Hi, next year's big toy should be a battery octopus for kids of 8 and up. It comes as a body and eight arms that the child plugs in by hand, any arm in any place. Switched on, it should coil and uncoil its arms and creep and swirl about on a dry indoor floor. I want the arms to curl one after another round the body, each at least once every two seconds. Kids should be able to change how it moves by the way they set the arms. The head should feel soft and rubbery in the hand.

Keep it under 100 mm tall and 450 mm across with all arms stretched out, and under 300 g with its cells. It runs on ordinary 3 V household cells, draws about 1.2 W and should give two hours of play. Children will grab the arms while they move, so a held arm must not wreck the drive. A 70 N tug along an arm may unplug it but must not pull it to pieces, and neither may 70 N leaned on the first joint of an arm break its root. Toy safety rules apply: the cells may only be reachable with a tool, and the screw has to stay with its door.

We plan 100,000 a year, and it has to leave the factory at 8 dollars or less, packed. Our maker is a toy moulder with its own toolroom and hand assembly lines. They won't build moulds with more than two side slides, and the lines have screwdrivers, small hand presses, soldering irons and simple heat-welding tools, nothing automatic.

The designer's answer:

**What moves eight arms for 8 dollars**

Each arm has to curl, open again and press on the floor, in turn round the body. The plain answer is a small motor per arm. A 130-size motor weighs 17 g, so eight are 135 g of my 300 before gears, and eight drives won't fit the price. So there is one motor, and something that shares it out in phase.

An eccentric disc pushing eight sliders would do the phasing, but it only pushes. The return would need eight springs, which the motor must compress. I take a radial-engine layout instead. A crank pin carries a ring with one master rod and seven link rods, and each rod drives a slider in a radial track. Each slider both pulls and pushes a tendon. The throw is 11.5 mm, so the stroke is 23 mm. The ring's pegs stand 0 to 0.85 mm outside a circle of 7 mm radius, so that all eight strokes end alike, 39 mm from the axis.

**The arm**

An arm is six links on one straight taper, 15 mm square at the root and 5.6 at the tip, 157.5 mm long. The first hinge lifts; the other four curl sideways. One 2 mm TPU cord runs through all of them. Pulled, it curls the arm; pushed and left to its own stiffness, it straightens it.

A one-piece polypropylene arm with film hinges would save 40 pins. But at the outermost hinge the arm is 7.1 mm across, with a flat of 4.5 mm at its back. A 0.3 mm web there has 1.4 mm², and a 70 N tug puts 52 MPa in it, well above the 35 MPa or so at which moulded polypropylene yields. A closed eye on a 1.5 mm steel pin has 2.8 × (3.5 − 1.7) = 5 mm² and sees 14 MPa. I pay for the pins and their labour, and save elsewhere: all eight arms share six mouldings, in cheap polypropylene.

A guide in the links holds the tendon 3.3 mm from each curl hinge, so the hinges share the pull nearly alike, 54 to 63 degrees each. The lever alone uses 3.3 mm × 236° = 13.6 mm; the cord also cuts the corner of each open notch. I estimate 22.1 mm in all, which leaves 0.9 of the stroke for coupling up.

A curled arm must still touch the floor. The lift hinge stands 17.7 mm up, and a fully curled arm reaches only some 45 mm past it. With a stop 10 degrees below level it would still hang clear of the floor, so the stop is at 22 degrees. A stainless leaf, 0.3 mm thick, presses the arm down with 7 to 10 N mm. At the tip of a straight arm, 131 mm out, that is 7 / 131 = 0.05 N, or 0.4 N for all eight. It is little, but it adds to the arm's own weight.

**Plugging in**

The arm pushes onto a 12 mm spigot, and the slider has to run out through that spigot to meet the tendon. Hollow one-piece spigots would need eight side cores, and I may have two. So hub and spigots are split at the spigots' axes into a track plate and a deck, and both draw straight. Loose halves would slide on each other: 70 N at the first hinge, 26.5 mm out, gives 1.86 N m and about 28 MPa. Keyed together they bend as one, at 11 MPa.

An O-ring near the spigot's tip clicks into the socket and holds whatever angle the child turns the arm to. Ticks mark the usual setting, 8 degrees off upright, at which a curling arm's tip passes under the next arm. The tendon ends in a ball, and two sprung jaws on the slider pick it up on the first stroke. No tool, and any arm fits anywhere.

**Drive and abuse**

The crank shaft stands upright and the motor lies down, so its worm turns the corner in the first stage and the gearbox stays low. The train is 24 × 3 × 3 = 216 to 1. At 9,600 rpm that gives 44 rpm, one curl in 1.35 s. With 0.7 mN m at the motor and 35% efficiency, the crank gets 53 mN m. One tendon at 3 N takes 3 × 11.5 = 35 mN m at mid stroke; the others partly balance, since some arms spring open while others are pulled. I estimate 50 mN m in the mean and 86 at the peak. That is thin, but the motor can give more for a moment: stalled, it makes about 180 at the crank.

That is also why there is a clutch. It slips at 100 mN m greased, or 100 / 11.5 = 9 N in a tendon at mid stroke. Near the ends of the stroke the crank's leverage rises without limit, so where the slider pulls, the jaws let the ball go at 25 N. Where it pushes, only the cord's own give spares the rods.

Gears and link rods pair acetal with nylon and run plain on steel or on moulded pegs; only the master rod meets its slider nylon on nylon. Ball bearings would buy nothing at 44 rpm and don't fit the price.

**Body, cells and wires**

Two AA cells would weigh some 23 g more than two AAA and need a deeper bay, so I drew AAA, lying in the rear lobe of the head. That saving costs too much playing time, but AA cells would take the toy as it stands past 300 g; the check below says what they need. The head is a 1.6 mm ABS shell in two halves under a 1.5 mm TPE skin, which gives the soft feel. The skin pulls over like a sock. The door's M2.5 screw has a 1.8 mm waist in a 2.1 mm hole: it is driven through once and can't fall out.

Switch, resettable fuse and plugs sit on one board in the foot. The fuse holds 0.5 A and is sure to trip at 1 A; a stalled motor draws 1.2. The leads drop through a duct in the hub, clear of the rods. The two plugs are of different series, so they can't be swapped.

**Making and assembly**

At 100,000 a year every plastic piece we make is injection moulded, none with more than two slides. The leaf and contacts are stamped, the crank shaft is cold headed, the springs are coiled, the circuit board is cut from FR4, and motor, tendon cord, pins, O-rings, screws and connectors are bought.

Sliders, ring and rods are laid on the track plate. The gearbox is closed, screwed to the deck, given its crank and set on top. The shell halves close round the gearbox, then the foot with its board goes on with four long screws. Cells, door and skin follow. The arms are pinned on a separate bench. For service the foot comes off on its four screws, with enough slack in the wires to lay it aside. The same screws clamp the hub's halves, so the arms stay plugged in meanwhile: their sockets hold the halves together.

**Check against the brief**

- Height: met, 86 mm with the arms down, under 100.
- Span: met, 2 × (37 + 157.5 + 3.8) = 397 mm, under 450.
- Mass: to be weighed. The pieces add up to 260 g without cells; two AAA cells bring 23 g, and tendon cords and wires some 6, so I expect 289 g. That is only 11 g under the limit.
- Curl every two seconds: met at rated load, 1.35 s; to be tested on tired cells.
- Power: to be tested. I expect 0.3 to 0.45 A, so 0.9 to 1.35 W. The upper end is over the 1.2 W asked; if it comes to that, friction in gears and guides must come down.
- Two hours: missed; run without a break, it gives 1.1 to 1.5 hours. Two AA cells can give the 2 h × 0.45 A = 0.9 Ah, but they bring the mass to 289 + 23 = 312 g before the plastic of a larger head. Before release the head must be redrawn for them, and those 12 g and the added plastic must be saved elsewhere; skin and shell halves, 75 g together, are the first place to look. The redrawn toy must be weighed too. The model still has the two AAA cells and the smaller head.
- 70 N: met by calculation, 14 MPa at the weakest eye against some 35 for polypropylene, and 11 MPa in the spigot against some 40 for ABS; a pull test should confirm it. In a straight tug the arm unplugs from the body well before that.
- Held arm: clutch and jaws cover a pull; their slip forces are to be tested. The thrust on the rods near the outer end must still be worked out.
- Creep and swirl: to be tested. I expect mostly swirling, about 33 degrees a crank turn, and little straight travel. Settings that make it creep must be found before release; failing that, the tips need more grip or the leaves more force.
- Motion changed by the way the arms are set: to be tested. Each arm can be turned by hand and stays where it is put.
- Soft head: to be judged in the hand. It is rubbery to the touch, but only 1.5 mm deep over a hard shell. If it feels hard, the skin must be thicker, and still more mass must then be saved elsewhere.
- 3 V household cells behind a screwed door, captive screw, arms that fit anywhere, two slides: met. So are the lines' tools: all is screwed, pressed, snapped, soldered or heat-welded.
- Other toy safety rules: not shown; the toy must be tested to its market's standard.
- Cost: not costed. Pieces, hand labour and packing must be added up against the 8 dollars. One motor, shared arm mouldings and plain bearings serve it.

Weak spots: an adult must pull the skin off to change cells; the buyer has yet to be asked about that. On a grippy floor, or with arms turned far from their ticks, the clutch may click. The crank's torque must be measured so, and the clutch spring stiffened if it passes 100 mN m. Friction on the floor makes the first curl hinge lag behind the others; its guide may have to stand further from the pin. Pinning 40 hinges is a lot of hand work.

design.py (build123d, millimetres) builds the pieces and their assembly, and ends with product, the parts list, where each made piece names the folder of its shop programs. Its other words: bodies: what moves as one, the first standing still; joins: how the copies of a body hold; joints: a tree, each at 0 in the pose drawn; flexible: thin and springy; loops: pins that close a linkage; couples: gears, screws, belts and cables; cables: drawn only; order: each copy with the way it comes from, and how far; show: about six seconds of the product at work; bends: pressed aside as the other moves; in_place: wound, tied or threaded where it sits; yearly: how many are made in a year; spec: the ratings, loads, sizes and flows of such a product; turn: leaves its place by turning; drives: what moves each axis; tools: tool points with their payload. Part 1 of 2:

FILE: design.py
"""Robo-X one motor turns a crank that pulls the tendons of eight jointed arms in turn. The eyes look along +x."""
import functools
import math

from build123d import *


# ---- Mouldings and screws
WALL = 1.6
DRAFT, SHUT_OFF = 0.7, 3  # degrees: of a wall; of a window's edge, along which steel shuts on steel
INSIDE_R, OUTSIDE_R = WALL / 2, 1.5 * WALL  # where two walls of a hard moulding meet
PLAY = 0.2  # across a moulded running fit
LEAD_IN = 0.3  # chamfer on bores, pegs and shafts
PRESS, KNURL_PRESS = 0.04, 0.1  # across a press fit in hard plastic: of a captive pin, of a knurl
SCREW_D, SCREW_HEAD, SCREW_HEAD_H = 2.2, 4.2, 1.8  # tapping screws ST2.2
SCREW_SHORT, SCREW_LONG = 9.5, 13  # each grips two diameters or more behind its point
PILOT_D, CLEAR_D, WELL_D = 1.7, 2.5, 4.8  # holes for their thread, shank and head
BOSS_D, DOWEL_D, DOWEL_H = 6.6, 4.4, 0.8  # each screw boss is located by a hollow dowel

# ---- Arms: x runs out from the socket's root, the four side notches open toward +y
ARMS = 8
ARM_R, HUB_Z = 37, 22  # the socket's root, from the hub's axis and above the floor
LINKS = ["Socket", "Shoulder link", "Second link", "Third link", "Fourth link", "Tip link"]
LINK_L = [26.5, 29, 26, 26, 25.5, 24.5]  # hinge to hinge
ARM_ROOT, ARM_TIP = 15, 5.6  # across the flats
CORNER = 0.18  # chamfer, as a part of the width
SEAM_AT, SEAM_W, SEAM_DEPTH = [None, 17, 14.5, 14.5, 13.5, None], 0.7, 0.2  # the line round each middle link
NOTCH = [86, 96, 96, 96, 96]  # degrees: the lift notch on top, then the four curl notches
BACK_STOP = [22, 97, 97, 97, 97]  # degrees past straight: a curled arm still reaches the floor, and the curl hinges fold away from a touch
KNUCKLE = [2.4, 1.75, 1.75, 1.75, 1.75]
TONGUE_W, KNUCKLE_GAP = [6.4, 4.6, 4, 3.4, 2.8], 0.25  # the smallest eye bears 14 MPa under a pull of 70 N
HINGE_PIN_D, HINGE_PIN_L, PIN_COVER = 1.5, [10, 8, 8, 6, 6], 0.85  # knurled, in holes that are blind on top
NOSE_L, NOSE_TOP = 4, 1.2  # the socket's tongue ends in an arc about the hinge: it is the cam for the leaf, and the lift's back stop for 0.4 N m
POCKET_RIM = 0.6  # only the rim of the nose's pocket leans, so that the fork still guides the tongue
LEAF_W, LEAF_T = 5.6, 0.3  # it presses the arm on the floor with 7 to 10 N mm, and gives way when the curl is held
LEAF_TOE_W, LEAF_TAIL_W = 2.2, 3.2  # it tapers from its grooves to its toe, so that all its length bends; its tail clears the next notch
LEAF_KNEE, LEAF_TOE, LEAF_BEND_R = 4.9, 6.7, 1.5  # its bend from the lift hinge; its length beyond the bend
LEAF_HELD, LEAF_END, LEAF_LIP = 16.5, 21.5, 0.6  # its grooves, from the lift hinge
LEAF_HEEL, LEAF_RISE, LEAF_FREE = 15.5, 0.5, 4  # its second bend, from the lift hinge: degrees as it sits, and so many more for its preload
MOUTH_W, MOUTH_ROOF = [6, 5.2, 4.6, 3.8, 3.2], [3.9, 3.4, 3.1, 3.1, 3.1]  # the channel in each notch; its roof from the arm's middle
GUIDE_AT, GUIDE, FUNNEL_L, FLARE = [17.4, 21, 8, 13, 13, 20], 2.5, 8, 0.25  # each channel narrows to a guide for the tendon
LEVER, SHOULDER_RISE = 3.3, 0.2  # the guides from the next curl hinge; the shoulder's above the arm's middle
RELIEF_L = 8  # the last notch's mouths are open to the front, so that the tendon bends as easily there
SPIGOT_D, SPIGOT_L, COLLAR_D, COLLAR_FLATS = 12, 12, 14.4, 12.4  # the socket turns on the hub's split spigot
KEY_AT, KEY_L, KEY_H, KEY_PLAY = 5, 3.5, 1.5, 0.1  # keyed together, its halves bear 220 N on the socket's end
O_RING_D, O_RING_CORD, O_RING_AT, O_RING_GROOVE = 9.5, 1.5, 9.8, 2  # at the spigot's tip, it keeps the setting: squeezed by 18% going in, 13% seated
CATCH, SOCKET_LEAD_IN = 0.08, 2  # the socket's groove, into which the O-ring clicks; the cone in its mouth
ROOM_R, THROAT_L = 3.7, 1.2  # the socket's room for the slider's jaws, and the wall at its end
TENDON_D = 2  # TPU 55 D: it is the spring of the four curl hinges, and 1.1 N bends it by 60 degrees in each
BEAD_D, BEAD_L = 4, 3.8
BEAD_STEM_D, BEAD_STEM_L, BEAD_BARB = 3.2, 4.5, 0.1
BALL_D, BALL_H, BALL_NECK, BALL_COLLAR_D, BALL_COLLAR_L = 3.2, 2, 3.1, 3.8, 2.6  # the tendon's inner end: head, neck and collar

ROOT_SETTING = -8  # so set, an arm pushes on the floor as it curls, and its tip passes under the next arm
MARK_L, MARK_W, MARK_H = 2.6, 0.6, 0.3  # ticks engraved under socket and collar meet at this setting
POSE = [(-5.5, 31, 62, 47, 78), (-5.7, 26, 83, 52, 78), (-6.8, 11, 39, 21, 78), (-7.4, -4, 13, 12, 50),
        (-6.2, 16, -3, 7, 15), (-6.7, -5, 7, 4, -2), (-5.7, 19, 42, 29, 18), (-5, 39, 64, 63, 29)]
# The curl hinges have like levers and share the stroke nearly alike; the floor holds the inner ones back. Each takes these degrees of it, evenly
SWING = [2, 54, 58, 61, 63]
CRANK_ANGLE = 192

# ---- Crank, rods and sliders between track plate and deck
THROW = 11.5  # its stroke carries the hooks past the ball, and takes an arm from straight to a closed loop
RING_R, ROD_L = 7, 20.5  # circle of the ring's pegs; link rod, eye to eye
PEG_OUT = [0, 0.45, 0.85, 0.3, 0]  # from the master rod round to the rear: each peg stands so far outside that circle that all strokes end alike
LAYER, WAY_H = 1.9, 4.4  # ring and slider feet lie below the tendons' level, the rods above it
PEG_D, EYE_D, ROD_W, MASTER_W = 2.6, 4.6, 1.8, 3.2
CRANK_PIN_D, CRANK_D, CRANK_HUB_D, CRANK_TOP = 4, 29, 7, 32
SLIDER_W, SLIDER_L, SLIDER_HEAD, JAW_FROM = 5.8, 11.2, 2.8, 4.2  # lengths from its peg
BALL_AT, HOOK_AT = 8.5, 9.4  # likewise: the hooks run past the ball by more than the play of the pins
JAW_T, JAW_BITE, PUSHER_W = 0.8, 0.45, 1.4  # the jaws take the ball with 5 N, and let it go at 25 N
KEEL_W, KEEL_H, KEEL_FROM = 1.6, 0.6, 13  # a keel in a groove guides it where it has left the rails
TRACK_W, RAIL_W, RAIL_FROM = SLIDER_W + 1.5 * PLAY, 1.2, 21.5

# ---- Hub
HUB_R = 34  # hidden under the mantle
FLOOR_Z, CEILING_Z = HUB_Z - WAY_H / 2, HUB_Z + WAY_H / 2
PLATE = 1.8
TRACK_Z, DECK_Z = FLOOR_Z - PLATE, CEILING_Z + PLATE
NECK_R = 28.6  # the shell sits on it
HUB_SCREW_R, HUB_SCREW_ANGLE, HUB_BOSS_Z = 29.8, 22.5, 30  # four
CASE_SCREW_R, CASE_SCREW_ANGLES, CASE_SEAT_Z = 20, (22.5, 112.5, 247.5), 28.6
DUCT_R, DUCT_ANGLE, DUCT_L, DUCT_W, DUCT_WALL = 28.8, 156.5, 6.4, 5, 1.1  # a JST PHR-2 plug (5.8 x 4.5) drops straight through to the switch
DUCT_FROM = 20  # where the gear case's slot for the wires ends
FOOT_R, FOOT_WAIST = 21, (28.5, 7)  # the smooth skid under the hub
DISH_R, DISH_H = 11, 2.6  # keeps the switch's lever off the floor
GATE_FLAT = 33.1  # a flat on the foot's rim, behind the rear collar, leaves room for the gate's vestige
SPRUE_Y, SPRUE_D = -18.5, 2.4  # the stub of the deck's sprue stands free inside the neck

# ---- Switch and its board in the foot
SWITCH_L, SWITCH_W, SWITCH_H = 12.7, 6.9, 8
LEVER_L, LEVER_W, LEVER_H, SWITCH_TRAVEL = 4, 3, 4, 4
SWITCH_PITCH, SWITCH_PIN, SWITCH_HOLE = 4.7, 1.2, 1.6
BOARD_L, BOARD_W, BOARD_T, BOARD_X, BOARD_Z = 26, 36, 1.6, -3, 12.6  # x of its middle; z of its underside
BOARD_SCREW_Y, BOARD_CORNER, BOARD_PILOT_Z = 14.5, 2, 4
SLACK_R, SLACK_Z = 21.5, 7  # the wires lie once round the foot, so that it can be laid beside the hub
HEADER_X, HEADER_Y, HEADER_PITCH, HEADER_HOLE = -9.5, 4.5, 2, 0.75  # the cells' side-entry header, JST PH
HEADER_L, HEADER_W, HEADER_H, HEADER_BACK = 7.6, 5.9, 4.8, 1.35
PLUG_L, PLUG_W, PLUG_H, PLUG_DEPTH = 6.8, 4.7, 3.4, 4.6
MOTOR_HEADER_L, MOTOR_HEADER_W, MOTOR_HEADER_H, MOTOR_PITCH = 6, 6, 3.7, 1.5  # the motor's is a JST ZH, so that neither plug fits the other's header
MOTOR_PLUG_L, MOTOR_PLUG_W, MOTOR_PLUG_H, MOTOR_PLUG_DEPTH = 5, 3.5, 2.4, 3.5
HEADER_MOUTH_X = HEADER_X + HEADER_BACK - HEADER_L  # both open at the board's rear edge
FUSE_AT, FUSE_L, FUSE_W, FUSE_H = (5, 8), 4.5, 3.2, 0.8  # resettable, size 1812, beside the switch

# ---- Mantle: a pear about an axis that rises toward the rear, cut flat underneath
NOSE, PEAR_TILT = (48.5, 0, 41), 5
PEAR = [(0, 0), (4, 16), (16, 33), (33, 41), (53, 39.5), (70, 34.5), (85, 27.5), (101, 24.5), (117, 22.5), (129, 14.5), (134, 0)]  # behind the nose, radius
BELLY_Z, BELLY_EDGE = 31.5, 4.5
SKIN, SKIN_GAP = 1.5, 0.1  # smooth
SHELL_DEPTH = SKIN + SKIN_GAP  # a hard shell in two halves fills the skin
ROOM_DEPTH = SHELL_DEPTH + WALL
MOULD_LINE_DROP, MOULD_LINE_W, MOULD_LINE_H = 4, 0.6, 0.2  # it runs round the skin, below the pear's axis
SKIN_MOUTH = [(5, 33), (-56, 6)]  # x and radius of the ends of its opening
NUB_AT, NUB_TILT, NUB_D, NUB_H, VENT_D = (-73.5, 0, 71), 32, 5, 1, 2
EYE_AT, EYE_TURN, EYE_TILT = (35, 25, 52.5), 35, 14
IRIS_D, IRIS_BORE, PUPIL_D, LID_D, LID_H = 30.2, 20.6, 15.4, 33.5, 5
EYE_DEPTH, EYE_PLAY = 0.8, 0.06  # the eyes' seats in the skin
SKIRT_R = 25.5  # octagon under the gear case, which the shell's halves close round
SHELL_SCREWS = [(22, 74), (-24, 71), (-75.8, 52)]  # x, z
SHELL_SEAT, SHELL_POST_D = 2.6, 7.6

# ---- Bay for two AAA cells (IEC LR03) in the right half of the lobe
CELL_D, CELL_L, CELL_PITCH = 10.3, 44.3, 11
BAY_X, BAY_Z, BAY_FLOOR, CELL_Y = -43, 51, -5.2, -10.5
WIRE_D = 1.1
CONTACT_T, CONTACT_W, CONTACT_H, CONTACT_CORNER = 0.3, 9.4, 10.4, 0.4
BARB_AT, BARB_L, BARB_H, BARB_BITE = 4, 2.4, 0.3, 0.15  # a barb on each edge bites into the groove
TAG_W, TAG_L, TAG_HOLE = 3.4, 5, 1.2
CELL_SPRING_D, CELL_SPRING_WIRE, CELL_SPRING_L, CELL_SPRING_FREE = 5.5, 0.45, 4.5, 7.5
BAY_L, BAY_W = CELL_L + CELL_SPRING_L + 2 * CONTACT_T, 2 * CELL_PITCH
LEDGE, DOOR_GAP, DOOR_LAP = 0.9, 0.3, 1
DOOR_SCREW_X, DOOR_SEAT_Y, DOOR_EAR_D = -12.8, -32, 8.6
DOOR_SCREW_D, DOOR_SCREW_L, INSERT_D, INSERT_L = 2.5, 6, 3.5, 4  # M2.5 in a heat-set insert
DOOR_WAIST_D, DOOR_WAIST_L, DOOR_HOLE_D = 1.8, 2.2, 2.1  # the screw is driven through the door once, and stays captive on its waist
TAB_W, TAB_L, TAB_T, TAB_Y = 5, 1.8, 1.3, -18

# ---- Gearbox, 24 x 3 x 3 = 216 to 1
CASE_Z, MOTOR_Z, COVER_Z = 35.1, 44.4, 60  # underside, parting and ceiling
CASE_OUTLINE = [(28.8, -25), (28.8, 10), (22, 25.5), (-10, 25.5), (-16.8, 18), (-16.8, 4), (-13.5, -8), (2, -25)]
COVER_SCREWS = [(28, 18.8), (-15.5, 23.7), (-4, -22.5)]
WIRE_NOTCH_AT, WIRE_NOTCH = (-16, 9.5), 2.8  # the motor's wires are laid in at the parting
WIRE_POSTS = [(1, -16.5), (-9.7, -3)]  # they keep them along the wall
MOTOR_X, MOTOR_FACE = 16, 6
MOTOR_D, MOTOR_FLATS, MOTOR_L, MOTOR_CAP = 20.1, 15.1, 25, 5  # size 130
MOTOR_BOSS_D, MOTOR_BOSS_H, MOTOR_TAIL_D, MOTOR_TAIL_H = 6.1, 1.6, 10, 2.3  # its front and rear bosses
MOTOR_SHAFT_D, MOTOR_SHAFT_L, MOTOR_TAG_X, MOTOR_TAG_L = 2, 9, 7.6, 3
FINE, COARSE = 0.5, 0.6  # modules: worm and first pair; last pair
WORM_WHEEL, PINION, WHEEL = 24, 12, 36  # teeth
SHIFT, BACKLASH, WORM_PLAY, PRESSURE_ANGLE = 0.3, 0.1, 0.08, 20
MESH_IN = (0.05, 0.1)  # the spur pairs stand this much closer: under load they ride apart on the play of their bores
WORM_D, WORM_FROM, WORM_MESH, WORM_THREAD_L = 5.5, 2.5, 9.5, 7  # pitch diameter; lengths from the motor's face
FACE, WORM_WHEEL_FACE = 3.4, 2.6  # widths of the wheels
MIDDLE_Z, OUTPUT_Z = 48.4, 53  # undersides of the two large wheels
PIN_D, PIN_L = 2, 16
SPOKE_R, SPOKE_W, GEAR_GATE_R = 4.4, 1.6, 3.4  # the compound gears are gated on a spoke, clear of the boss that they run on
SHAFT_D, SHAFT_FROM, SHAFT_TO, SHAFT_BODY_D, SHAFT_HEX = 3, 25.5, 63, 4.3, 3.6
SHAFT_COLLAR_D, SHAFT_COLLAR_Z, SHAFT_COLLAR_H = 7, 39, 1.2
CLIP_GROOVE, CLIP_GROOVE_W, CLIP_D, CLIP_T = 2.3, 0.7, 6, 0.6  # DIN 6799
DOG_D, DOG_H, DOG_TEETH, DOG_TOOTH_H, DOG_TOOTH_R = 9, 2.4, 8, 0.9, 2.6  # the clutch slips at 0.1 N m greased and 0.14 dry; the motor stalls at 0.18
OUTPUT_HUB_D, OUTPUT_HUB_H, WEB_DEPTH = 7.6, 3.9, 0.9
CLUTCH_SPRING_D, CLUTCH_WIRE, CLUTCH_FREE = 6.6, 0.8, 13

UP = (Align.CENTER, Align.CENTER, Align.MIN)
DOWN = (Align.CENTER, Align.CENTER, Align.MAX)
FAR = 200


def tan(degrees):
    return math.tan(math.radians(degrees))


def polar(radius, degrees):
    return Vector(radius * math.cos(math.radians(degrees)), radius * math.sin(math.radians(degrees)))


def bearing(vector):
    return math.degrees(math.atan2(vector.Y, vector.X))


def post(d, foot, tip, mode=Mode.ADD):
    """A round boss or cored hole along z: d across at its tip, and wider by the draft toward its foot."""
    wide = d / 2 + abs(tip - foot) * tan(DRAFT)
    radii = (wide, d / 2) if tip > foot else (d / 2, wide)
    with BuildPart() as cone:
        with Locations((0, 0, min(foot, tip))):
            Cone(*radii, abs(tip - foot), align=UP)
    add(cone.part, mode=mode)


def pin(d, low, high, mode=Mode.ADD):
    """A journal, seat or pin hole along z, without draft."""
    with Locations((0, 0, low)):
        Cylinder(d / 2, high - low, align=UP, mode=mode)


def lead_in(d, z, way):
    """Chamfers the mouth of a bore, in the face at z that looks up (way = 1) or down (-1)."""
    radii = (d / 2 - 0.1, d / 2 + LEAD_IN)[::way]
    with Locations((0, 0, z)):
        Cone(*radii, LEAD_IN + 0.1, align=DOWN if way > 0 else UP, mode=Mode.SUBTRACT)


def dowel(z, way):
    """The chamfered dowel on a screw boss, likewise."""
    with BuildPart() as stub:
        pin(DOWEL_D, *sorted((z, z + way * DOWEL_H)))
        chamfer(stub.faces().sort_by(Axis.Z)[::way][-1].edges(), LEAD_IN)
    add(stub.part)


def rib(length, width, foot, tip, mode=Mode.ADD, lean=DRAFT):
    """A rib or cored slot along z: length by width at its tip; toward its foot it is longer by the draft, and wider by the lean."""
    with BuildPart() as wedge:
        for z, run in ((foot, 2 * abs(tip - foot)), (tip, 0)):
            with BuildSketch(Plane.XY.offset(z)):
                Rectangle(length + run * tan(DRAFT), width + run * tan(lean))
        loft(ruled=True)
    add(wedge.part, mode=mode)


# ---------------------------------------------------------------- Arms
TIP = len(LINKS) - 1
CUT = 30  # how far a notch's outline reaches past the link


def width(n, x=0):
    """Across the flats of link n, x beyond its root."""
    return ARM_ROOT + (ARM_TIP - ARM_ROOT) * (sum(LINK_L[:n]) + x) / sum(LINK_L)


def hinge_plane(j, x=0):
    """Hinge j, from link j to link j + 1: z is its axis and y points into its notch."""
    back = KNUCKLE[j] - width(j + 1) / 2
    return Plane((x, 0, back), (1, 0, 0), (0, -1, 0)) if j == 0 else Plane((x, back, 0), (1, 0, 0), (0, 0, 1))


def along_arm(j, x=0):
    """The same place, with z along the arm and x along the hinge."""
    return hinge_plane(j, x).location * Rot(0, 90, 0)


def arm_section(n, x, less=0):
    """A chamfered square."""
    half = width(n, x) / 2 - less
    flat = half * (1 - 2 * CORNER)
    with BuildSketch(Plane.YZ.offset(x)) as section:
        Polygon(*[Vector(half, way * flat).rotate(Axis.Z, 90 * side) for side in range(4) for way in (-1, 1)], align=None)
    return section.sketch


def root_notch(n):
    """Half a notch at the root of link n. It leaves a fork of two round cheeks."""
    j, r = n - 1, KNUCKLE[n - 1]
    lean, slope = (SHUT_OFF if j == 0 else 0), tan(NOTCH[j] / 2)  # the long land on the shoulder's cheeks leans
    top = r / math.cos(math.radians(lean)) / (1 - slope * tan(lean))
    with BuildPart() as notch:
        with BuildSketch(hinge_plane(j)):
            Polygon(polar(r, 90 + lean), (top * slope, top), polar(CUT, 90 - NOTCH[j] / 2), (-CUT, CUT), (-CUT, -CUT), (-0.3 * r, -CUT), (-0.3 * r, 0), (0, 0), align=None)
            Circle(r, mode=Mode.SUBTRACT)
        extrude(amount=CUT, both=True)
        with Locations(along_arm(j)):
            rib(TONGUE_W[j] + PLAY, CUT, -2 * r, r + KNUCKLE_GAP)
    return notch.part


def end_notch(n):
    """Half a notch at the outer end of link n, with room for the next link's cheeks."""
    gap = KNUCKLE[n] + KNUCKLE_GAP
    with BuildPart() as notch:
        with BuildSketch(hinge_plane(n, LINK_L[n])):
            Polygon((-gap, gap / tan(NOTCH[n] / 2)), (-gap, -CUT), (CUT, -CUT), (CUT, CUT), polar(CUT, 90 + NOTCH[n] / 2), align=None)
        extrude(amount=CUT, both=True)
    return notch.part


def eye_radius(j):
    """The socket's eye is smaller than the cheeks by the leaf that lies under it."""
    return KNUCKLE[j] - (LEAF_T if j == 0 else 0)


def tongue(n):
    """The closed eye at the outer end of link n. The socket's runs on into a nose, whose top is level at the back stop."""
    r, root, reach = eye_radius(n), -KNUCKLE[n] - 2 * KNUCKLE_GAP, KNUCKLE[n] if n else NOSE_L
    with BuildPart() as eye:
        with BuildSketch(hinge_plane(n, LINK_L[n])) as outline:
            Rectangle(-root, 2 * r, align=(Align.MAX, Align.CENTER))
            Circle(r)
            if n == 0:
                top = Vector(0, NOSE_TOP).rotate(Axis.Z, -BACK_STOP[0])
                Polygon((0, -r), Vector(0, -r) + polar(2 * reach, DRAFT), top + polar(2 * reach, -BACK_STOP[0]), top, align=None)
                Circle(reach, mode=Mode.INTERSECT)
                fillet(outline.vertices().sort_by_distance((reach, -r, 0))[0], 0.6)
        extrude(amount=TONGUE_W[n], both=True)
        with BuildSketch(hinge_plane(n, LINK_L[n]) * Rot(90, 0, 0)):  # drafted, with a lead-in for the fork
            half, slim = TONGUE_W[n] / 2, (reach - root) * tan(DRAFT)
            side = [(root, half), (reach - 0.5, half - slim), (reach + 0.1, half - slim - LEAD_IN)]
            Polygon(*[(x, -y) for x, y in side], *side[::-1], align=None)
        extrude(amount=2 * r, both=True, mode=Mode.INTERSECT)
    return eye.part


def pin_top(j):
    """Where hinge j's pin ends, along its axis."""
    return min(HINGE_PIN_L[j] / 2, width(j + 1) / 2 - PIN_COVER)


def pin_holes(n):
    """The pin is tight in the cheeks at the link's root, and free in the eye at its end."""
    with BuildPart() as holes:
        if n > 0:
            with Locations(hinge_plane(n - 1)):
                pin(HINGE_PIN_D - KNURL_PRESS, -ARM_ROOT, pin_top(n - 1))
        if n < TIP:
            with Locations(hinge_plane(n, LINK_L[n])):
                pin(HINGE_PIN_D + PLAY, -ARM_ROOT, TONGUE_W[n] / 2)
    return holes.part


def lane(n):
    """The middle of the tendon's guide in link n, as y and z."""
    return (hinge_plane(n).origin.Y + LEVER if 0 < n < TIP else 0), (SHOULDER_RISE if n == 1 else 0)


def mouth(n, j):
    """The channel of link n in notch j: its spans in y and z."""
    floor = eye_radius(j) + KNUCKLE[j] - width(j + 1) / 2 + 0.05
    if j < n and n in (1, TIP):  # over the nose's stop; down to the bead's level
        floor = lane(n)[1] - GUIDE / 2 - FLARE
    spans = (floor, MOUTH_ROOF[j]), (-MOUTH_W[j] / 2, MOUTH_W[j] / 2)
    return spans[::-1] if j == 0 else spans


def guide(n):
    """Likewise the guide: a slot that holds the tendon toward the curl hinges."""
    y, z = lane(n)
    across = MOUTH_W[n] / 2 - FLARE if n < TIP else GUIDE / 2
    return (y - GUIDE / 2, y + GUIDE / 2), (z - GUIDE / 2 if n == 1 else -across, across)


def passage(*stations):
    """A way through rounded rectangles; each station is x, the spans in y and z, and how much less it is all round."""
    with BuildPart() as way:
        for x, (ys, zs), less in stations:
            with BuildSketch(Plane.YZ.offset(x)):
                with Locations((sum(ys) / 2, sum(zs) / 2)):
                    RectangleRounded(ys[1] - ys[0] - 2 * less, zs[1] - zs[0] - 2 * less, 0.8)
        loft(ruled=True)
    return way.part


def inlet(n):
    """The channel from the root of link n to its guide, with the funnel that leads the tendon in."""
    funnel = GUIDE_AT[n] - FUNNEL_L
    straight = [(funnel, mouth(n, n - 1), funnel * tan(DRAFT))] if n == 1 else []
    with BuildPart() as way:
        add(passage((0, mouth(n, n - 1), 0), *straight, (GUIDE_AT[n], guide(n), 0)))
        if n == TIP:
            with Locations(along_arm(n - 1) * Pos(0, LEVER + GUIDE / 2)):
                rib(GUIDE, GUIDE, 0, RELIEF_L)
    return way.part


def outlet(n):
    """The channel from the guide of link n to its outer end."""
    first = (mouth(n, n), (LINK_L[n] - GUIDE_AT[n]) * tan(DRAFT)) if n == 0 else (guide(n), 0)
    with BuildPart() as way:
        add(passage((GUIDE_AT[n], *first), (LINK_L[n], mouth(n, n), 0)))
        if n == TIP - 1:
            with Locations(along_arm(n, LINK_L[n]) * Pos(0, LEVER + GUIDE / 2)):
                rib(GUIDE, GUIDE, 0, -RELIEF_L)
    return way.part


def on_spigot(x, more=0):
    """A point of the spigot's taper, x beyond the socket's root."""
    return Vector(x, SPIGOT_D / 2 - x * tan(DRAFT) + more)


def socket_bore():
    """The seat on the spigot, and behind it room for the slider's jaws. The ball's collar stops against its end."""
    play, depth, wall = PLAY / 2, SPIGOT_L + 0.3, GUIDE_AT[0] - THROAT_L
    groove = [on_spigot(O_RING_AT + x, play + more) for x, more in ((-1, 0), (-0.5, CATCH), (0.5, CATCH), (1, 0))]
    with BuildPart() as bore:
        with BuildSketch():
            Polygon((0, 0), on_spigot(0, play + 0.5), on_spigot(SOCKET_LEAD_IN, play), *groove, on_spigot(depth, play), (depth + 1.2, ROOM_R + 0.1), (wall, ROOM_R),
                    (wall, GUIDE / 2 + LEAD_IN), (wall + LEAD_IN, GUIDE / 2), (GUIDE_AT[0], GUIDE / 2), (GUIDE_AT[0], 0), align=None)
        revolve(axis=Axis.X)
    return bore.part


def socket_tick():
    with BuildPart() as tick:
        with Locations((0, 0, MARK_H - ARM_ROOT / 2)):
            Box(MARK_L, MARK_W, MARK_H, align=(Align.MIN, Align.CENTER, Align.MAX))
    return tick.part


def bead_seat():
    with BuildPart() as seat:
        with Locations(Plane.YZ.offset(LINK_L[TIP])):
            pin(BEAD_STEM_D - PLAY, -BEAD_STEM_L, 0)
    return seat.part


# The leaf's underside at its bend, from the lift hinge: at the back stop its toe lies along the underside of the nose
LEAF_LEVEL = LEAF_KNEE * tan(BACK_STOP[0]) - eye_radius(0) / math.cos(math.radians(BACK_STOP[0])) - LEAF_T
LEAF_PLACE = hinge_plane(0).location * Pos(LEAF_KNEE, LEAF_LEVEL - (LEAF_HEEL - LEAF_KNEE) * tan(LEAF_RISE)) * Rot(-90, 0, 0)


def leaf_room():
    """Under the shoulder: the nose's pocket with the stop for its roof, the leaf's way, and the grooves that hold it."""
    with BuildPart() as room:
        with Locations(along_arm(0) * Pos(0, NOSE_TOP - CUT / 2)):
            rib(TONGUE_W[0] + PLAY, CUT, NOSE_L - 4, NOSE_L + 0.6)
        with Locations(Pos(0, 0, POCKET_RIM - width(1) / 2 - CUT / 2) * Rot(0, 90, 0)):
            rib(CUT, TONGUE_W[0] + PLAY, -KNUCKLE[0], NOSE_L + 0.6, lean=SHUT_OFF)
        with Locations(LEAF_PLACE * Pos(-LEAF_KNEE, 0) * Rot(0, 90, 0)):
            with Locations((-LEAF_T / 2, 0)):
                rib(LEAF_T + PLAY, LEAF_W + 2 * BARB_H, 0, LEAF_HELD)
            with Locations((CUT / 2 - LEAF_T, 0)):
                rib(CUT, LEAF_W - 2 * (LEAF_LIP + (LEAF_END - LEAF_HELD) * tan(SHUT_OFF)), 0, LEAF_END, lean=SHUT_OFF)
        with BuildSketch(LEAF_PLACE * Pos(-LEAF_KNEE, 0)):
            side = [(x, wide / 2 + BARB_H - BARB_BITE) for x, wide in ((LEAF_HELD, LEAF_W), (LEAF_END - 1, LEAF_W), (LEAF_END, LEAF_TAIL_W))]
            Polygon(*[(x, -y) for x, y in side], *side[::-1], align=None)
        extrude(amount=LEAF_T)
    return room.part


@functools.cache
def arm_link(n):
    stations = [(-KNUCKLE[n - 1] - 1 if n else 0, 0), (LINK_L[n], 0)]
    if SEAM_AT[n]:
        stations[1:1] = [(SEAM_AT[n] - SEAM_W / 2, 0), (SEAM_AT[n], SEAM_DEPTH), (SEAM_AT[n] + SEAM_W / 2, 0)]
    with BuildPart() as link:
        loft([arm_section(n, x, less) for x, less in stations], ruled=True)
        if n == TIP:
            chamfer(link.faces().sort_by(Axis.X)[-1].edges(), 0.3)
            add(bead_seat(), mode=Mode.SUBTRACT)
        else:
            add(end_notch(n), mode=Mode.SUBTRACT)
            add(tongue(n))
            add(outlet(n), mode=Mode.SUBTRACT)
        add([root_notch(n), inlet(n)] if n else socket_bore(), mode=Mode.SUBTRACT)
        if n == 0:
            add(socket_tick(), mode=Mode.SUBTRACT)
        if n == 1:
            add(leaf_room(), mode=Mode.SUBTRACT)
        add(pin_holes(n), mode=Mode.SUBTRACT)
    return link.part


def make_socket():
    return arm_link(0)


def make_shoulder_link():
    return arm_link(1)


def make_second_link():
    return arm_link(2)


def make_third_link():
    return arm_link(3)


def make_fourth_link():
    return arm_link(4)


def make_tip_link():
    return arm_link(TIP)


def leaf_outline(toe):
    """Corners of the leaf's blank, each with its radius, from its bend; a barb on each edge bites into the groove."""
    end, edge = LEAF_END - LEAF_KNEE, LEAF_W / 2
    half = [(-toe, -LEAF_TOE_W / 2, 0.8), (0.5, -LEAF_TOE_W / 2, 0), (LEAF_HELD - LEAF_KNEE, -edge, 0),
            (end - BARB_L - 1 - BARB_H, -edge, 0), (end - BARB_L - 1, -edge - BARB_H, 0), (end - 1, -edge, 0), (end, -LEAF_TAIL_W / 2, CONTACT_CORNER)]
    return half + [(x, -y, r) for x, y, r in reversed(half)]


def make_lift_leaf():
    heel = Vector(LEAF_HEEL - LEAF_KNEE, LEAF_T)
    knee = heel + polar(heel.X, 180 - LEAF_RISE)
    toe = knee + polar(LEAF_TOE, 180 + BACK_STOP[0])
    with BuildPart() as leaf:
        with BuildSketch(Plane.XZ):
            with BuildLine():
                FilletPolyline(toe, knee, heel, (LEAF_END - LEAF_KNEE, LEAF_T), radius=LEAF_BEND_R + LEAF_T)
                offset(amount=LEAF_T, side=Side.RIGHT, kind=Kind.INTERSECTION)
            make_face()
        extrude(amount=LEAF_W, both=True)
        corners = leaf_outline(-toe.X)
        with BuildSketch() as blank:
            Polygon(*[(x, y) for x, y, _ in corners], align=None)
            for x, y, r in corners:
                if r:
                    fillet(blank.vertices().sort_by_distance((x, y, 0))[0], r)
        extrude(amount=LEAF_TOE, both=True, mode=Mode.INTERSECT)
    return leaf.part


def make_tip_bead():
    """A bullet head on a barbed stem. It is slid on the threaded tendon and pressed into the tip; the tendon is then cut and welded in it."""
    with BuildPart() as bead:
        pin(BEAD_D, 0, BEAD_L - BEAD_D / 2)
        with Locations((0, 0, BEAD_L - BEAD_D / 2)):
            Sphere(BEAD_D / 2, arc_size1=0, align=UP)
        pin(BEAD_STEM_D, -BEAD_STEM_L, 0)
        chamfer(bead.faces().sort_by(Axis.Z)[0].edges(), LEAD_IN)
        with Locations((0, 0, -BEAD_STEM_L / 3), (0, 0, -2 * BEAD_STEM_L / 3)):
            Cone(BEAD_STEM_D / 2 - BEAD_BARB, BEAD_STEM_D / 2 + BEAD_BARB, BEAD_STEM_L / 3)
        pin(TENDON_D, -BEAD_STEM_L, BEAD_L, Mode.SUBTRACT)
    return bead.part


def make_tendon_ball():
    """Welded on the tendon's inner end before threading. The jaws pull on the flat back of its head, at z = 0, and the pusher between them pushes on its dome."""
    end = BALL_NECK + BALL_COLLAR_L
    with BuildPart() as ball:
        pin(BALL_D, BALL_D / 2 - BALL_H, 0)
        with Locations((0, 0, BALL_D / 2 - BALL_H)):
            Sphere(BALL_D / 2, arc_size2=0, align=DOWN)
        pin(TENDON_D, 0, BALL_NECK)
        pin(BALL_COLLAR_D, BALL_NECK, end)
        pin(TENDON_D, BALL_NECK + 0.7, end, Mode.SUBTRACT)
        lead_in(TENDON_D, end, 1)
    return ball.part


# ---------------------------------------------------------------- Crank, rods and sliders; z = 0 is the tendons' level
LOW, HIGH = (-LAYER - PLAY / 2, -PLAY / 2), (PLAY / 2, LAYER + PLAY / 2)
MASTER_L = RING_R + ROD_L
PEGS_AT = [polar(RING_R + PEG_OUT[min(k, ARMS - k)], 360 / ARMS * k) for k in range(ARMS)]


def peg():
    with BuildPart() as stud:
        pin(PEG_D, LOW[1], HIGH[1])
        chamfer(stud.edges().sort_by(Axis.Z)[-1], LEAD_IN)
    return stud.part


def make_slider():
    """Its jaws pick the tendon's ball up by themselves, at the outer end of the first stroke after the arm is plugged in."""
    inside, barb = (BALL_D + PLAY) / 2, BALL_D / 2 - JAW_BITE
    with BuildPart() as slider:
        with BuildSketch(Plane.XY.offset(LOW[0])):
            with Locations((-EYE_D / 2, 0)):
                RectangleRounded(JAW_FROM + EYE_D / 2, SLIDER_W, 0.5, align=(Align.MIN, Align.CENTER))
        extrude(amount=LAYER)
        with BuildSketch(Plane.XY.offset(LOW[0])):
            Polygon((SLIDER_HEAD, inside), (HOOK_AT, inside), (HOOK_AT, barb), (HOOK_AT + 0.4, barb), (SLIDER_L, inside), (SLIDER_L, inside + JAW_T - 0.2), (HOOK_AT, inside + JAW_T),
                    (SLIDER_HEAD, inside + JAW_T), align=None)
            mirror(about=Plane.XZ)
            with Locations((SLIDER_HEAD, 0)):
                Rectangle(JAW_FROM - SLIDER_HEAD, 2 * inside, align=(Align.MIN, Align.CENTER))
                Rectangle(BALL_AT - BALL_H - SLIDER_HEAD, PUSHER_W, align=(Align.MIN, Align.CENTER))
        extrude(amount=HIGH[1] - LOW[0])
        with BuildSketch(Plane.XY.offset(LOW[0])):
            with Locations(((JAW_FROM - EYE_D / 2) / 2, 0)):
                SlotOverall(JAW_FROM + EYE_D / 2 - 0.4, KEEL_W)
        extrude(amount=-KEEL_H - PLAY)
        add(peg())
    return slider.part


def make_link_rod():
    with BuildPart() as rod:
        with BuildSketch(Plane.XY.offset(HIGH[0])) as outline:
            Rectangle(ROD_L, ROD_W, align=(Align.MIN, Align.CENTER))
            with Locations((0, 0), (ROD_L, 0)):
                Circle(EYE_D / 2)
            fillet([v for v in outline.vertices() if abs(abs(v.Y) - ROD_W / 2) < 0.01], 1.5)
            with Locations((0, 0), (ROD_L, 0)):
                Circle((PEG_D + PLAY) / 2, mode=Mode.SUBTRACT)
        extrude(amount=LAYER)
        with Locations((0, 0), (ROD_L, 0)):
            lead_in(PEG_D + PLAY, HIGH[0], -1)
    return rod.part


def make_master_rod():
    """The ring on the crank pin. Its own rod drives the front slider and keeps it from spinning."""
    with BuildPart() as master:
        pin(2 * RING_R + EYE_D, *LOW)
        with BuildSketch(Plane.XY.offset(HIGH[0])):
            Rectangle(MASTER_L, MASTER_W, align=(Align.MIN, Align.CENTER))
            with Locations((MASTER_L, 0)):
                Circle(EYE_D / 2)
                Circle((PEG_D + PLAY) / 2, mode=Mode.SUBTRACT)
        extrude(amount=LAYER)
        with Locations((0, 0, LOW[1])):
            Box(RING_R + EYE_D / 2 + 0.1, MASTER_W, PLAY, align=(Align.MIN, Align.CENTER, Align.MIN))
        pin(CRANK_PIN_D + 2 * WALL, LOW[1], HIGH[1])
        pin(CRANK_PIN_D + PLAY, LOW[0], HIGH[1], Mode.SUBTRACT)
        lead_in(CRANK_PIN_D + PLAY, HIGH[1], 1)
        with Locations(*PEGS_AT[1:]):
            add(peg())
    return master.part


def make_crank():
    disc, top = HIGH[1] + PLAY, CRANK_TOP - HUB_Z
    with BuildPart() as crank:
        post(CRANK_D, disc, disc + PLATE)
        post(CRANK_HUB_D, disc + PLATE, top)
        fillet(crank.edges().filter_by(GeomType.CIRCLE).group_by(Axis.Z)[1].sort_by(SortBy.RADIUS)[0], 1)
        with Locations((THROW, 0)):
            pin(CRANK_PIN_D, LOW[0] + PLAY / 2, disc)
        chamfer(crank.edges().sort_by(Axis.Z)[0], LEAD_IN)
        with Locations((THROW, 0)):
            post(CRANK_PIN_D / 2, disc + PLATE, -0.5, Mode.SUBTRACT)
        pin(SHAFT_D - KNURL_PRESS, SHAFT_FROM - HUB_Z, top, Mode.SUBTRACT)
        lead_in(SHAFT_D, top, 1)
    return crank.part


# ---------------------------------------------------------------- Hub
def hub_screws():
    return PolarLocations(HUB_SCREW_R, 4, HUB_SCREW_ANGLE)


def case_screws():
    return Locations(*[polar(CASE_SCREW_R, a) for a in CASE_SCREW_ANGLES])


def spigot_key(more=0):
    """The track plate's half of a spigot rises into the deck's, so that they can't slide on each other and bend as one."""
    with BuildPart() as key:
        with Locations((ARM_R + KEY_AT, 0, HUB_Z)):
            rib(KEY_L + more, COLLAR_D, 0, KEY_H + more / 2)
    return key.part


@functools.cache
def half_spigot(side):
    """The upper or lower half of the spigot for one socket, with its collar and the O-ring's groove."""
    root = HUB_R - WALL - ARM_R
    with BuildPart() as half:
        with Locations((0, 0, HUB_Z)):
            Box(FAR, FAR, COLLAR_FLATS / 2, align=UP if side > 0 else DOWN)
        add(spigot_key(KEY_PLAY if side > 0 else 0), mode=Mode.SUBTRACT if side > 0 else Mode.ADD)
    with BuildPart() as spigot:
        with BuildSketch(Plane((ARM_R, 0, HUB_Z))):
            near, far = O_RING_AT - O_RING_GROOVE / 2, O_RING_AT + O_RING_GROOVE / 2
            Polygon((root, 0), (root, COLLAR_D / 2), (-0.1, COLLAR_D / 2), on_spigot(-0.1, 0.4), on_spigot(0.7), on_spigot(near - 0.05), (near, O_RING_D / 2), (far, O_RING_D / 2),
                    on_spigot(far + 0.05), on_spigot(SPIGOT_L - 0.7), on_spigot(SPIGOT_L - 0.1, -0.5), (SPIGOT_L, 0), align=None)
        revolve(axis=Axis((0, 0, HUB_Z), (1, 0, 0)))
        add(half.part, mode=Mode.INTERSECT)
        with Locations((0, 0, TRACK_Z - 3)):
            Cylinder(HUB_R + 0.1, 3, align=UP, mode=Mode.SUBTRACT)
    return spigot.part


def duct(more, foot, tip, inner=DUCT_R - DUCT_L / 2, mode=Mode.ADD):
    """The wires' duct along z, larger by more and drawn in toward the hub's axis as far as inner."""
    outer = DUCT_R + DUCT_L / 2
    with BuildPart() as way:
        with BuildSketch(Plane.XY.offset(tip).rotated((0, 0, DUCT_ANGLE))):
            with Locations(((inner + outer) / 2, 0)):
                RectangleRounded(outer - inner + 2 * more, DUCT_W + 2 * more, 0.8 + more)
        extrude(amount=foot - tip, taper=-DRAFT)
    add(way.part, mode=mode)


def slideways(side):
    """The sliders' ways out through rim and spigots, drafted for the track plate (side = -1) or the deck (1)."""
    length = ARM_R + SPIGOT_L + 1 - RAIL_FROM
    with BuildPart() as ways:
        with PolarLocations(RAIL_FROM + length / 2, ARMS):
            rib(length, TRACK_W, HUB_Z - side * WAY_H / 2, HUB_Z + side * WAY_H / 2)
    return ways.part


def keelways():
    with BuildPart() as ways:
        with BuildSketch(Plane.XY.offset(FLOOR_Z)):
            with PolarLocations(KEEL_FROM, ARMS):
                Rectangle(ARM_R + JAW_FROM + 3 - KEEL_FROM, KEEL_W + PLAY, align=(Align.MIN, Align.CENTER))
        extrude(amount=-KEEL_H - PLAY / 2)
    return ways.part


def make_track_plate():
    with BuildPart() as plate:
        post(2 * HUB_R, HUB_Z, TRACK_Z)
        post(2 * (HUB_R - WALL), HUB_Z, FLOOR_Z, Mode.SUBTRACT)
        with PolarLocations(0, ARMS):
            add(half_spigot(-1))
        with BuildSketch(Plane.XY.offset(FLOOR_Z)):  # rails
            with PolarLocations(RAIL_FROM, ARMS):
                Rectangle(HUB_R - 1 - RAIL_FROM, TRACK_W + 2 * RAIL_W, align=(Align.MIN, Align.CENTER))
        extrude(amount=LAYER - PLAY)
        add(slideways(-1), mode=Mode.SUBTRACT)
        add(keelways(), mode=Mode.SUBTRACT)
        with hub_screws():
            post(BOSS_D, FLOOR_Z, HUB_Z)
            pin(CLEAR_D, TRACK_Z, HUB_Z, Mode.SUBTRACT)
            pin(DOWEL_D + PLAY, TRACK_Z, TRACK_Z + DOWEL_H + PLAY, Mode.SUBTRACT)
            pin(DOWEL_D + PLAY, HUB_Z - DOWEL_H - PLAY, HUB_Z, Mode.SUBTRACT)
        duct(DUCT_WALL, FLOOR_Z, HUB_Z)  # keeps the wires clear of the rods
        duct(0, TRACK_Z, HUB_Z, mode=Mode.SUBTRACT)
        with PolarLocations(ARM_R - PLAY - MARK_L / 2, ARMS):
            with Locations((0, ARM_ROOT / 2 * tan(ROOT_SETTING), HUB_Z - COLLAR_FLATS / 2)):
                Box(MARK_L, MARK_W, MARK_H, align=UP, mode=Mode.SUBTRACT)
    return plate.part


def make_deck():
    with BuildPart() as deck:
        post(2 * HUB_R, HUB_Z, DECK_Z)
        post(2 * (HUB_R - WALL), HUB_Z, CEILING_Z, Mode.SUBTRACT)
        with PolarLocations(0, ARMS):
            add(half_spigot(1))
        add(slideways(1), mode=Mode.SUBTRACT)
        post(2 * NECK_R, DECK_Z, BELLY_Z + SHELL_DEPTH)
        duct(WALL - 0.4, DECK_Z, BELLY_Z + SHELL_DEPTH, NECK_R - WALL)  # the neck bulges round the duct
        post(2 * (NECK_R - WALL), BELLY_Z + SHELL_DEPTH, DECK_Z, Mode.SUBTRACT)
        duct(DUCT_WALL, CEILING_Z, HUB_Z)
        duct(0, BELLY_Z + SHELL_DEPTH, HUB_Z, mode=Mode.SUBTRACT)
        pin(CRANK_D + 0.8, CEILING_Z, DECK_Z, Mode.SUBTRACT)
        with Locations((0, SPRUE_Y)):
            post(SPRUE_D, DECK_Z, BELLY_Z + SHELL_DEPTH)
        with hub_screws():
            post(BOSS_D, CEILING_Z, HUB_Z)
            post(BOSS_D - 1.6, DECK_Z, HUB_BOSS_Z)
            dowel(HUB_Z, -1)
            post(PILOT_D - 0.1, HUB_Z - DOWEL_H, HUB_BOSS_Z, Mode.SUBTRACT)
        with case_screws():  # their heads lie above the ceiling
            post(WELL_D + 2.4, DECK_Z, CASE_SEAT_Z + DOWEL_H)
            post(WELL_D, CEILING_Z, CASE_SEAT_Z - 2, Mode.SUBTRACT)
            pin(CLEAR_D, CEILING_Z, CASE_SEAT_Z, Mode.SUBTRACT)
            pin(DOWEL_D + 1 + PLAY, CASE_SEAT_Z, CASE_SEAT_Z + DOWEL_H, Mode.SUBTRACT)
    return deck.part

def bowl(depth):
    """All that lies deeper than depth under the foot's outside."""
    with BuildPart() as solid:
        with BuildSketch(Plane.XZ) as profile:
            with BuildLine():
                rim, toe = (HUB_R - 0.2 - 1.05 * depth, TRACK_Z), (FOOT_R - 0.45 * depth, depth)
                Polyline(rim, (0, TRACK_Z), (0, DISH_H + depth), (DISH_R + 0.4 * depth, DISH_H + depth), (DISH_R + DISH_H + 0.4 * depth, depth), toe)
                ThreePointArc(toe, (FOOT_WAIST[0] - 0.8 * depth, FOOT_WAIST[1] + 0.55 * depth), rim)
            make_face()
            fillet([v for v in profile.vertices() if abs(v.Y - depth) < 0.01], 3.2 - depth)
        revolve(axis=Axis.Z)
        split(bisect_by=Plane.YZ.offset(depth - GATE_FLAT))
    return solid.part


def foot_wells():
    with BuildPart() as wells:
        with hub_screws():
            post(WELL_D, 0, TRACK_Z - PLATE)
    return wells.part


def make_foot():
    with BuildPart() as inside:
        with hub_screws():
            post(WELL_D + 2.4, 0, TRACK_Z)
        with Locations((0, BOARD_SCREW_Y), (0, -BOARD_SCREW_Y)):
            post(DOWEL_D + 0.6, 0, BOARD_Z)
        add(bowl(WALL / 2), mode=Mode.INTERSECT)
    with BuildPart() as foot:
        add(bowl(0))
        add(bowl(WALL), mode=Mode.SUBTRACT)
        add(inside.part)
        add(foot_wells(), mode=Mode.SUBTRACT)
        with hub_screws():
            dowel(TRACK_Z, 1)
            pin(CLEAR_D, TRACK_Z - PLATE, HUB_Z, Mode.SUBTRACT)
        with Locations((0, BOARD_SCREW_Y), (0, -BOARD_SCREW_Y)):
            post(PILOT_D - 0.1, BOARD_Z, BOARD_PILOT_Z, Mode.SUBTRACT)
            post(CLEAR_D - 0.2, 0, BOARD_PILOT_Z - 1.2, Mode.SUBTRACT)
        with BuildSketch(Plane.XY.offset(DISH_H)):
            RectangleRounded(LEVER_L + SWITCH_TRAVEL + 1, LEVER_W + 1, 0.5)
        extrude(amount=WALL, mode=Mode.SUBTRACT)
    return foot.part


# ---------------------------------------------------------------- Gearbox; heights are those above the floor
WORM_LEAD = math.pi * FINE
WORM_WHEEL_AT = Vector(MOTOR_X - (WORM_D + FINE * WORM_WHEEL) / 2 - WORM_PLAY, MOTOR_FACE + WORM_MESH)
FIRST_PAIR, LAST_PAIR = (m * (PINION + WHEEL) / 2 - closer for m, closer in zip((FINE, COARSE), MESH_IN))
MIDDLE_AT = polar(LAST_PAIR, bearing(WORM_WHEEL_AT) + math.degrees(math.acos((WORM_WHEEL_AT.length**2 + LAST_PAIR**2 - FIRST_PAIR**2) / (2 * WORM_WHEEL_AT.length * LAST_PAIR))))
WORM_WHEEL_SPAN = (MOTOR_Z - WORM_WHEEL_FACE / 2, MIDDLE_Z + FACE - 0.3)
MIDDLE_SPAN = (MIDDLE_Z, OUTPUT_Z + FACE + 0.4)
GEAR_PINS = [(WORM_WHEEL_AT, WORM_WHEEL_SPAN), (MIDDLE_AT, MIDDLE_SPAN)]
CASE_FLOOR = CASE_Z + WALL
DOG_Z = OUTPUT_Z + FACE
CROWN_Z, OUTPUT_HUB_Z = DOG_Z - DOG_TOOTH_H, OUTPUT_Z - OUTPUT_HUB_H
CLUTCH_SPRING_Z = SHAFT_COLLAR_Z + SHAFT_COLLAR_H
CLIP_Z = DOG_Z + DOG_H


def pin_foot(span):
    return (span[0] + span[1] - PIN_L) / 2


def teeth(module, count, shift, z):
    """An involute gear's outline at height z, with a tooth on +x."""
    pitch = module * count / 2
    base = pitch * math.cos(math.radians(PRESSURE_ANGLE))
    root, tip = pitch + module * (shift - 1.25), pitch + module * (shift + 1)

    def involute(r):
        angle = math.acos(min(base / r, 1))
        return math.degrees(math.tan(angle) - angle)

    half = math.degrees((module * (math.pi / 2 + 2 * shift * tan(PRESSURE_ANGLE)) - BACKLASH / 2) / (2 * pitch)) + involute(pitch)
    start = max(root, base)
    flank = [(r, half - involute(r)) for r in (start, 0.55 * start + 0.45 * tip, tip)]
    with BuildSketch() as tooth:
        with BuildLine():
            left, right = ([polar(r, side * a) for r, a in flank] for side in (1, -1))
            ThreePointArc(*left)
            ThreePointArc(*right)
            Line(left[2], right[2])
            Polyline(left[0], polar(root - 0.3, flank[0][1] + 1), polar(root - 0.3, -flank[0][1] - 1), right[0])
        make_face()
    with BuildSketch(Plane.XY.offset(z)) as outline:
        Circle(root)
        with PolarLocations(0, count):
            add(tooth.sketch)
    return outline.sketch


def web(module, hub_d, z):
    """Cores a large wheel out from both sides, between its hub and rim."""
    rim_d = module * (WHEEL - 2.5 - 2 * SHIFT) - 2.8
    with BuildPart() as pockets:
        for low in (z, z + FACE - WEB_DEPTH):
            pin(rim_d, low, low + WEB_DEPTH)
        pin(hub_d, z, z + FACE, Mode.SUBTRACT)
    return pockets.part


def spokes(z, depth):
    """Three short spokes round a compound gear's hub, in the pocket of its lower face."""
    with BuildPart() as star:
        with BuildSketch(Plane.XY.offset(z)):
            with PolarLocations(0, 3):
                Rectangle(SPOKE_R, SPOKE_W, align=(Align.MIN, Align.CENTER))
        extrude(amount=depth)
    return star.part


def ratchet(z, way):
    """One tooth of a crown that stands on the face at z; the gear's and the dog's crowns interlock."""
    half_pitch, top = tan(180 / DOG_TEETH), z + way * (DOG_TOOTH_H - 0.05)
    with BuildPart() as tooth:
        for r in (DOG_TOOTH_R, DOG_D / 2 - 0.3):
            foot, land = 0.78 * half_pitch * r, 0.16 * half_pitch * r
            with BuildSketch(Plane.YZ.offset(r)):
                Polygon((-foot, z), (foot, z), (land, top), (-land, top), align=None)
        loft(ruled=True)
    return tooth.part


def make_worm():
    """One right-handed start along z, from the motor's face. It is pressed on the knurled end of the motor's shaft."""
    root, tip = WORM_D / 2 - 1.25 * FINE, WORM_D / 2 + FINE
    start, end = WORM_MESH - WORM_THREAD_L / 2, WORM_MESH + WORM_THREAD_L / 2
    gap = [(r, WORM_LEAD / 4 + (r - WORM_D / 2) * tan(PRESSURE_ANGLE)) for r in (root, tip + 0.1)]
    with BuildPart() as turn:
        with BuildSketch(Plane.XZ):
            Polygon(*[(r, -half) for r, half in gap], *gap[::-1], align=None)
        sweep(path=Edge.make_helix(WORM_LEAD, WORM_LEAD, WORM_D / 2), is_frenet=True)
    with BuildPart() as worm:
        with Locations(Rot(0, 0, 90)):
            pin(2 * tip, start, end)
        for k in range(-3, 3):
            with Locations((0, 0, WORM_MESH + k * WORM_LEAD)):
                add(turn.part, mode=Mode.SUBTRACT)
        pin(2 * root - 0.1, WORM_FROM, start)
        pin(MOTOR_SHAFT_D - KNURL_PRESS, WORM_FROM, MOTOR_SHAFT_L + 1.5, Mode.SUBTRACT)
        lead_in(MOTOR_SHAFT_D, WORM_FROM, -1)
    return worm.part


def make_worm_wheel():
    low, high = WORM_WHEEL_SPAN
    with BuildPart() as gear:
        extrude(teeth(FINE, WORM_WHEEL, 0, low), WORM_WHEEL_FACE)
        extrude(teeth(FINE, PINION, SHIFT, low + WORM_WHEEL_FACE), high - low - WORM_WHEEL_FACE)
        pin(FINE * WORM_WHEEL - 3.6, low, low + 1, Mode.SUBTRACT)
        pin(PIN_D + 3, low, low + 1)
        add(spokes(low, 1))
        pin(PIN_D + PLAY, low, high, Mode.SUBTRACT)
        lead_in(PIN_D + PLAY, low, -1)
    return gear.part


def make_middle_gear():
    low, high = MIDDLE_SPAN
    with BuildPart() as gear:
        extrude(teeth(FINE, WHEEL, -SHIFT, low), FACE)
        add(web(FINE, PIN_D + 3.4, low), mode=Mode.SUBTRACT)
        add(spokes(low, WEB_DEPTH))
        extrude(teeth(COARSE, PINION, SHIFT, low + FACE - WEB_DEPTH), high - low - FACE + WEB_DEPTH)
        pin(PIN_D + PLAY, low, high, Mode.SUBTRACT)
        lead_in(PIN_D + PLAY, low, -1)
    return gear.part


def make_output_gear():
    """Free on the shaft. The spring holds its crown up in the dog's; under overload the gear itself slides down, in mesh."""
    with BuildPart() as gear:
        extrude(teeth(COARSE, WHEEL, -SHIFT, OUTPUT_Z), FACE)
        add(web(COARSE, SHAFT_D, OUTPUT_Z), mode=Mode.SUBTRACT)
        post(OUTPUT_HUB_D, OUTPUT_Z + WEB_DEPTH, OUTPUT_HUB_Z)
        with PolarLocations(0, DOG_TEETH):
            add(ratchet(CROWN_Z, 1))
        pin(SHAFT_BODY_D + PLAY, OUTPUT_HUB_Z, DOG_Z, Mode.SUBTRACT)
        lead_in(SHAFT_BODY_D + PLAY, OUTPUT_HUB_Z, -1)
    return gear.part


def make_clutch_dog():
    """Sits on the shaft's hexagon, under the clip, and never slides."""
    with BuildPart() as dog:
        post(DOG_D, DOG_Z, CLIP_Z)
        with PolarLocations(0, DOG_TEETH, 180 / DOG_TEETH):
            add(ratchet(DOG_Z, -1))
        with BuildSketch(Plane.XY.offset(DOG_Z)):
            RegularPolygon((SHAFT_HEX + PLAY / 2) / 2, 6, major_radius=False)
        extrude(amount=DOG_H, mode=Mode.SUBTRACT)
        lead_in(SHAFT_HEX + PLAY, DOG_Z, -1)
    return dog.part


def coil(outer, wire, length):
    with BuildPart() as spring:
        pin(outer, 0, length)
        pin(outer - 2 * wire, 0, length, Mode.SUBTRACT)
    return spring.part


def make_clutch_spring():
    return coil(CLUTCH_SPRING_D, CLUTCH_WIRE, OUTPUT_HUB_Z - CLUTCH_SPRING_Z)


def make_crank_shaft():
    """Its lower end is knurled where the crank is pressed on."""
    with BuildPart() as shaft:
        pin(SHAFT_D, SHAFT_FROM, SHAFT_TO)
        chamfer(shaft.edges().filter_by(GeomType.CIRCLE), LEAD_IN)
        pin(SHAFT_COLLAR_D, SHAFT_COLLAR_Z, CLUTCH_SPRING_Z)
        pin(SHAFT_BODY_D, CLUTCH_SPRING_Z, DOG_Z - PLAY)
        with BuildSketch(Plane.XY.offset(DOG_Z - PLAY)):
            RegularPolygon(SHAFT_HEX / 2, 6, major_radius=False)
        extrude(amount=DOG_H)
        with Locations((0, 0, CLIP_Z + CLIP_T)):
            pin(SHAFT_D + 1, -CLIP_GROOVE_W, 0, Mode.SUBTRACT)
            pin(CLIP_GROOVE, -CLIP_GROOVE_W, 0)
    return shaft.part


MOTOR_PLACE = Location((MOTOR_X, MOTOR_FACE, MOTOR_Z), (-90, 0, 0))


def case_wall(depth, z, taper=DRAFT, rounded=0):
    """What lies deeper than depth inside the gear case's wall, from the parting to height z, where its edge may be rounded."""
    with BuildPart() as solid:
        with BuildSketch(Plane.XY.offset(MOTOR_Z)) as outline:
            Polygon(*CASE_OUTLINE, align=None)
            fillet(outline.vertices(), 3)
            if depth:
                offset(amount=-depth, mode=Mode.REPLACE)
        extrude(amount=z - MOTOR_Z, taper=taper)
        if rounded:
            fillet(solid.faces().sort_by_distance((0, 0, z))[0].edges(), rounded)
    return solid.part


def motor_can(d, top, length):
    with BuildPart() as can:
        with BuildSketch(Plane.XY.offset(top)):
            Circle(d / 2)
            Rectangle(d + 1, MOTOR_FLATS + d - MOTOR_D, mode=Mode.INTERSECT)
        extrude(amount=-length)
    return can.part


def cradle(foot):
    """Ribs from floor or ceiling to the parting: the motor is held by both its bosses and by the flats of its can."""
    with BuildPart() as ribs:
        for y, length in ((0.8, MOTOR_BOSS_D + 6), (-MOTOR_L - 0.8, MOTOR_TAIL_D + 2.6), (MOTOR_CAP + 2 - MOTOR_L, MOTOR_D + 3)):
            with Locations((MOTOR_X, MOTOR_FACE + y)):
                rib(length, 1.2, foot, MOTOR_Z)
        with Locations(MOTOR_PLACE):
            pin(MOTOR_BOSS_D + 0.1, 0, 2, Mode.SUBTRACT)
            pin(MOTOR_TAIL_D + 0.1, -MOTOR_L - 2, -MOTOR_L, Mode.SUBTRACT)
            add(motor_can(MOTOR_D + 0.1, 0, MOTOR_L), mode=Mode.SUBTRACT)
    return ribs.part


def skirt(radius, low, high):
    with BuildPart() as octagon:
        with BuildSketch(Plane.XY.offset(low)):
            RegularPolygon(radius, 8)
        extrude(amount=high - low)
    return octagon.part


def make_gear_case():
    with BuildPart() as case:
        add(case_wall(0, CASE_Z, -DRAFT))
        post(2 * NECK_R, CASE_Z, CASE_FLOOR)  # the brim holds the shell down on the deck's neck
        with Locations(*COVER_SCREWS):
            post(BOSS_D, CASE_Z, MOTOR_Z)
        add(case_wall(WALL, CASE_FLOOR, rounded=INSIDE_R), mode=Mode.SUBTRACT)
        add(skirt(SKIRT_R, BELLY_Z + SHELL_DEPTH - 0.5, CASE_Z))
        add(skirt(SKIRT_R - 1.4, BELLY_Z, CASE_Z), mode=Mode.SUBTRACT)
        add(cradle(CASE_FLOOR))
        post(SHAFT_COLLAR_D - 1, CASE_FLOOR, SHAFT_COLLAR_Z)  # main bearing
        post(SHAFT_COLLAR_D - 1, CASE_Z, CRANK_TOP + 0.3)
        pin(SHAFT_D + PLAY, CRANK_TOP, CASE_Z, Mode.SUBTRACT)
        post(SHAFT_D + PLAY, SHAFT_COLLAR_Z, CASE_Z, Mode.SUBTRACT)
        lead_in(SHAFT_D + PLAY, SHAFT_COLLAR_Z, 1)
        for at, span in GEAR_PINS:
            with Locations(at):
                post(PIN_D + 2.2, CASE_FLOOR, span[0] - PLAY / 2)
                pin(PIN_D - PRESS, pin_foot(span), span[0], Mode.SUBTRACT)
                lead_in(PIN_D, span[0] - PLAY / 2, 1)
                post(PIN_D, CASE_Z, pin_foot(span) - 1.4, Mode.SUBTRACT)
        with Locations(*COVER_SCREWS):
            pin(DOWEL_D + PLAY, MOTOR_Z - DOWEL_H - PLAY, MOTOR_Z, Mode.SUBTRACT)
            post(PILOT_D - 0.1, MOTOR_Z, CASE_Z, Mode.SUBTRACT)
        with case_screws():
            post(DOWEL_D + 1, CASE_Z, CASE_SEAT_Z)
            post(PILOT_D - 0.1, CASE_SEAT_Z, CASE_FLOOR, Mode.SUBTRACT)
        with Locations(*WIRE_POSTS):
            post(WALL, CASE_FLOOR, MOTOR_Z)
        with Locations(WIRE_NOTCH_AT):
            rib(2 * WALL, WIRE_NOTCH, MOTOR_Z, MOTOR_Z - WIRE_NOTCH, Mode.SUBTRACT)
        duct(0, CASE_FLOOR, BELLY_Z, DUCT_FROM, Mode.SUBTRACT)  # an open slot through brim and skirt
    return case.part
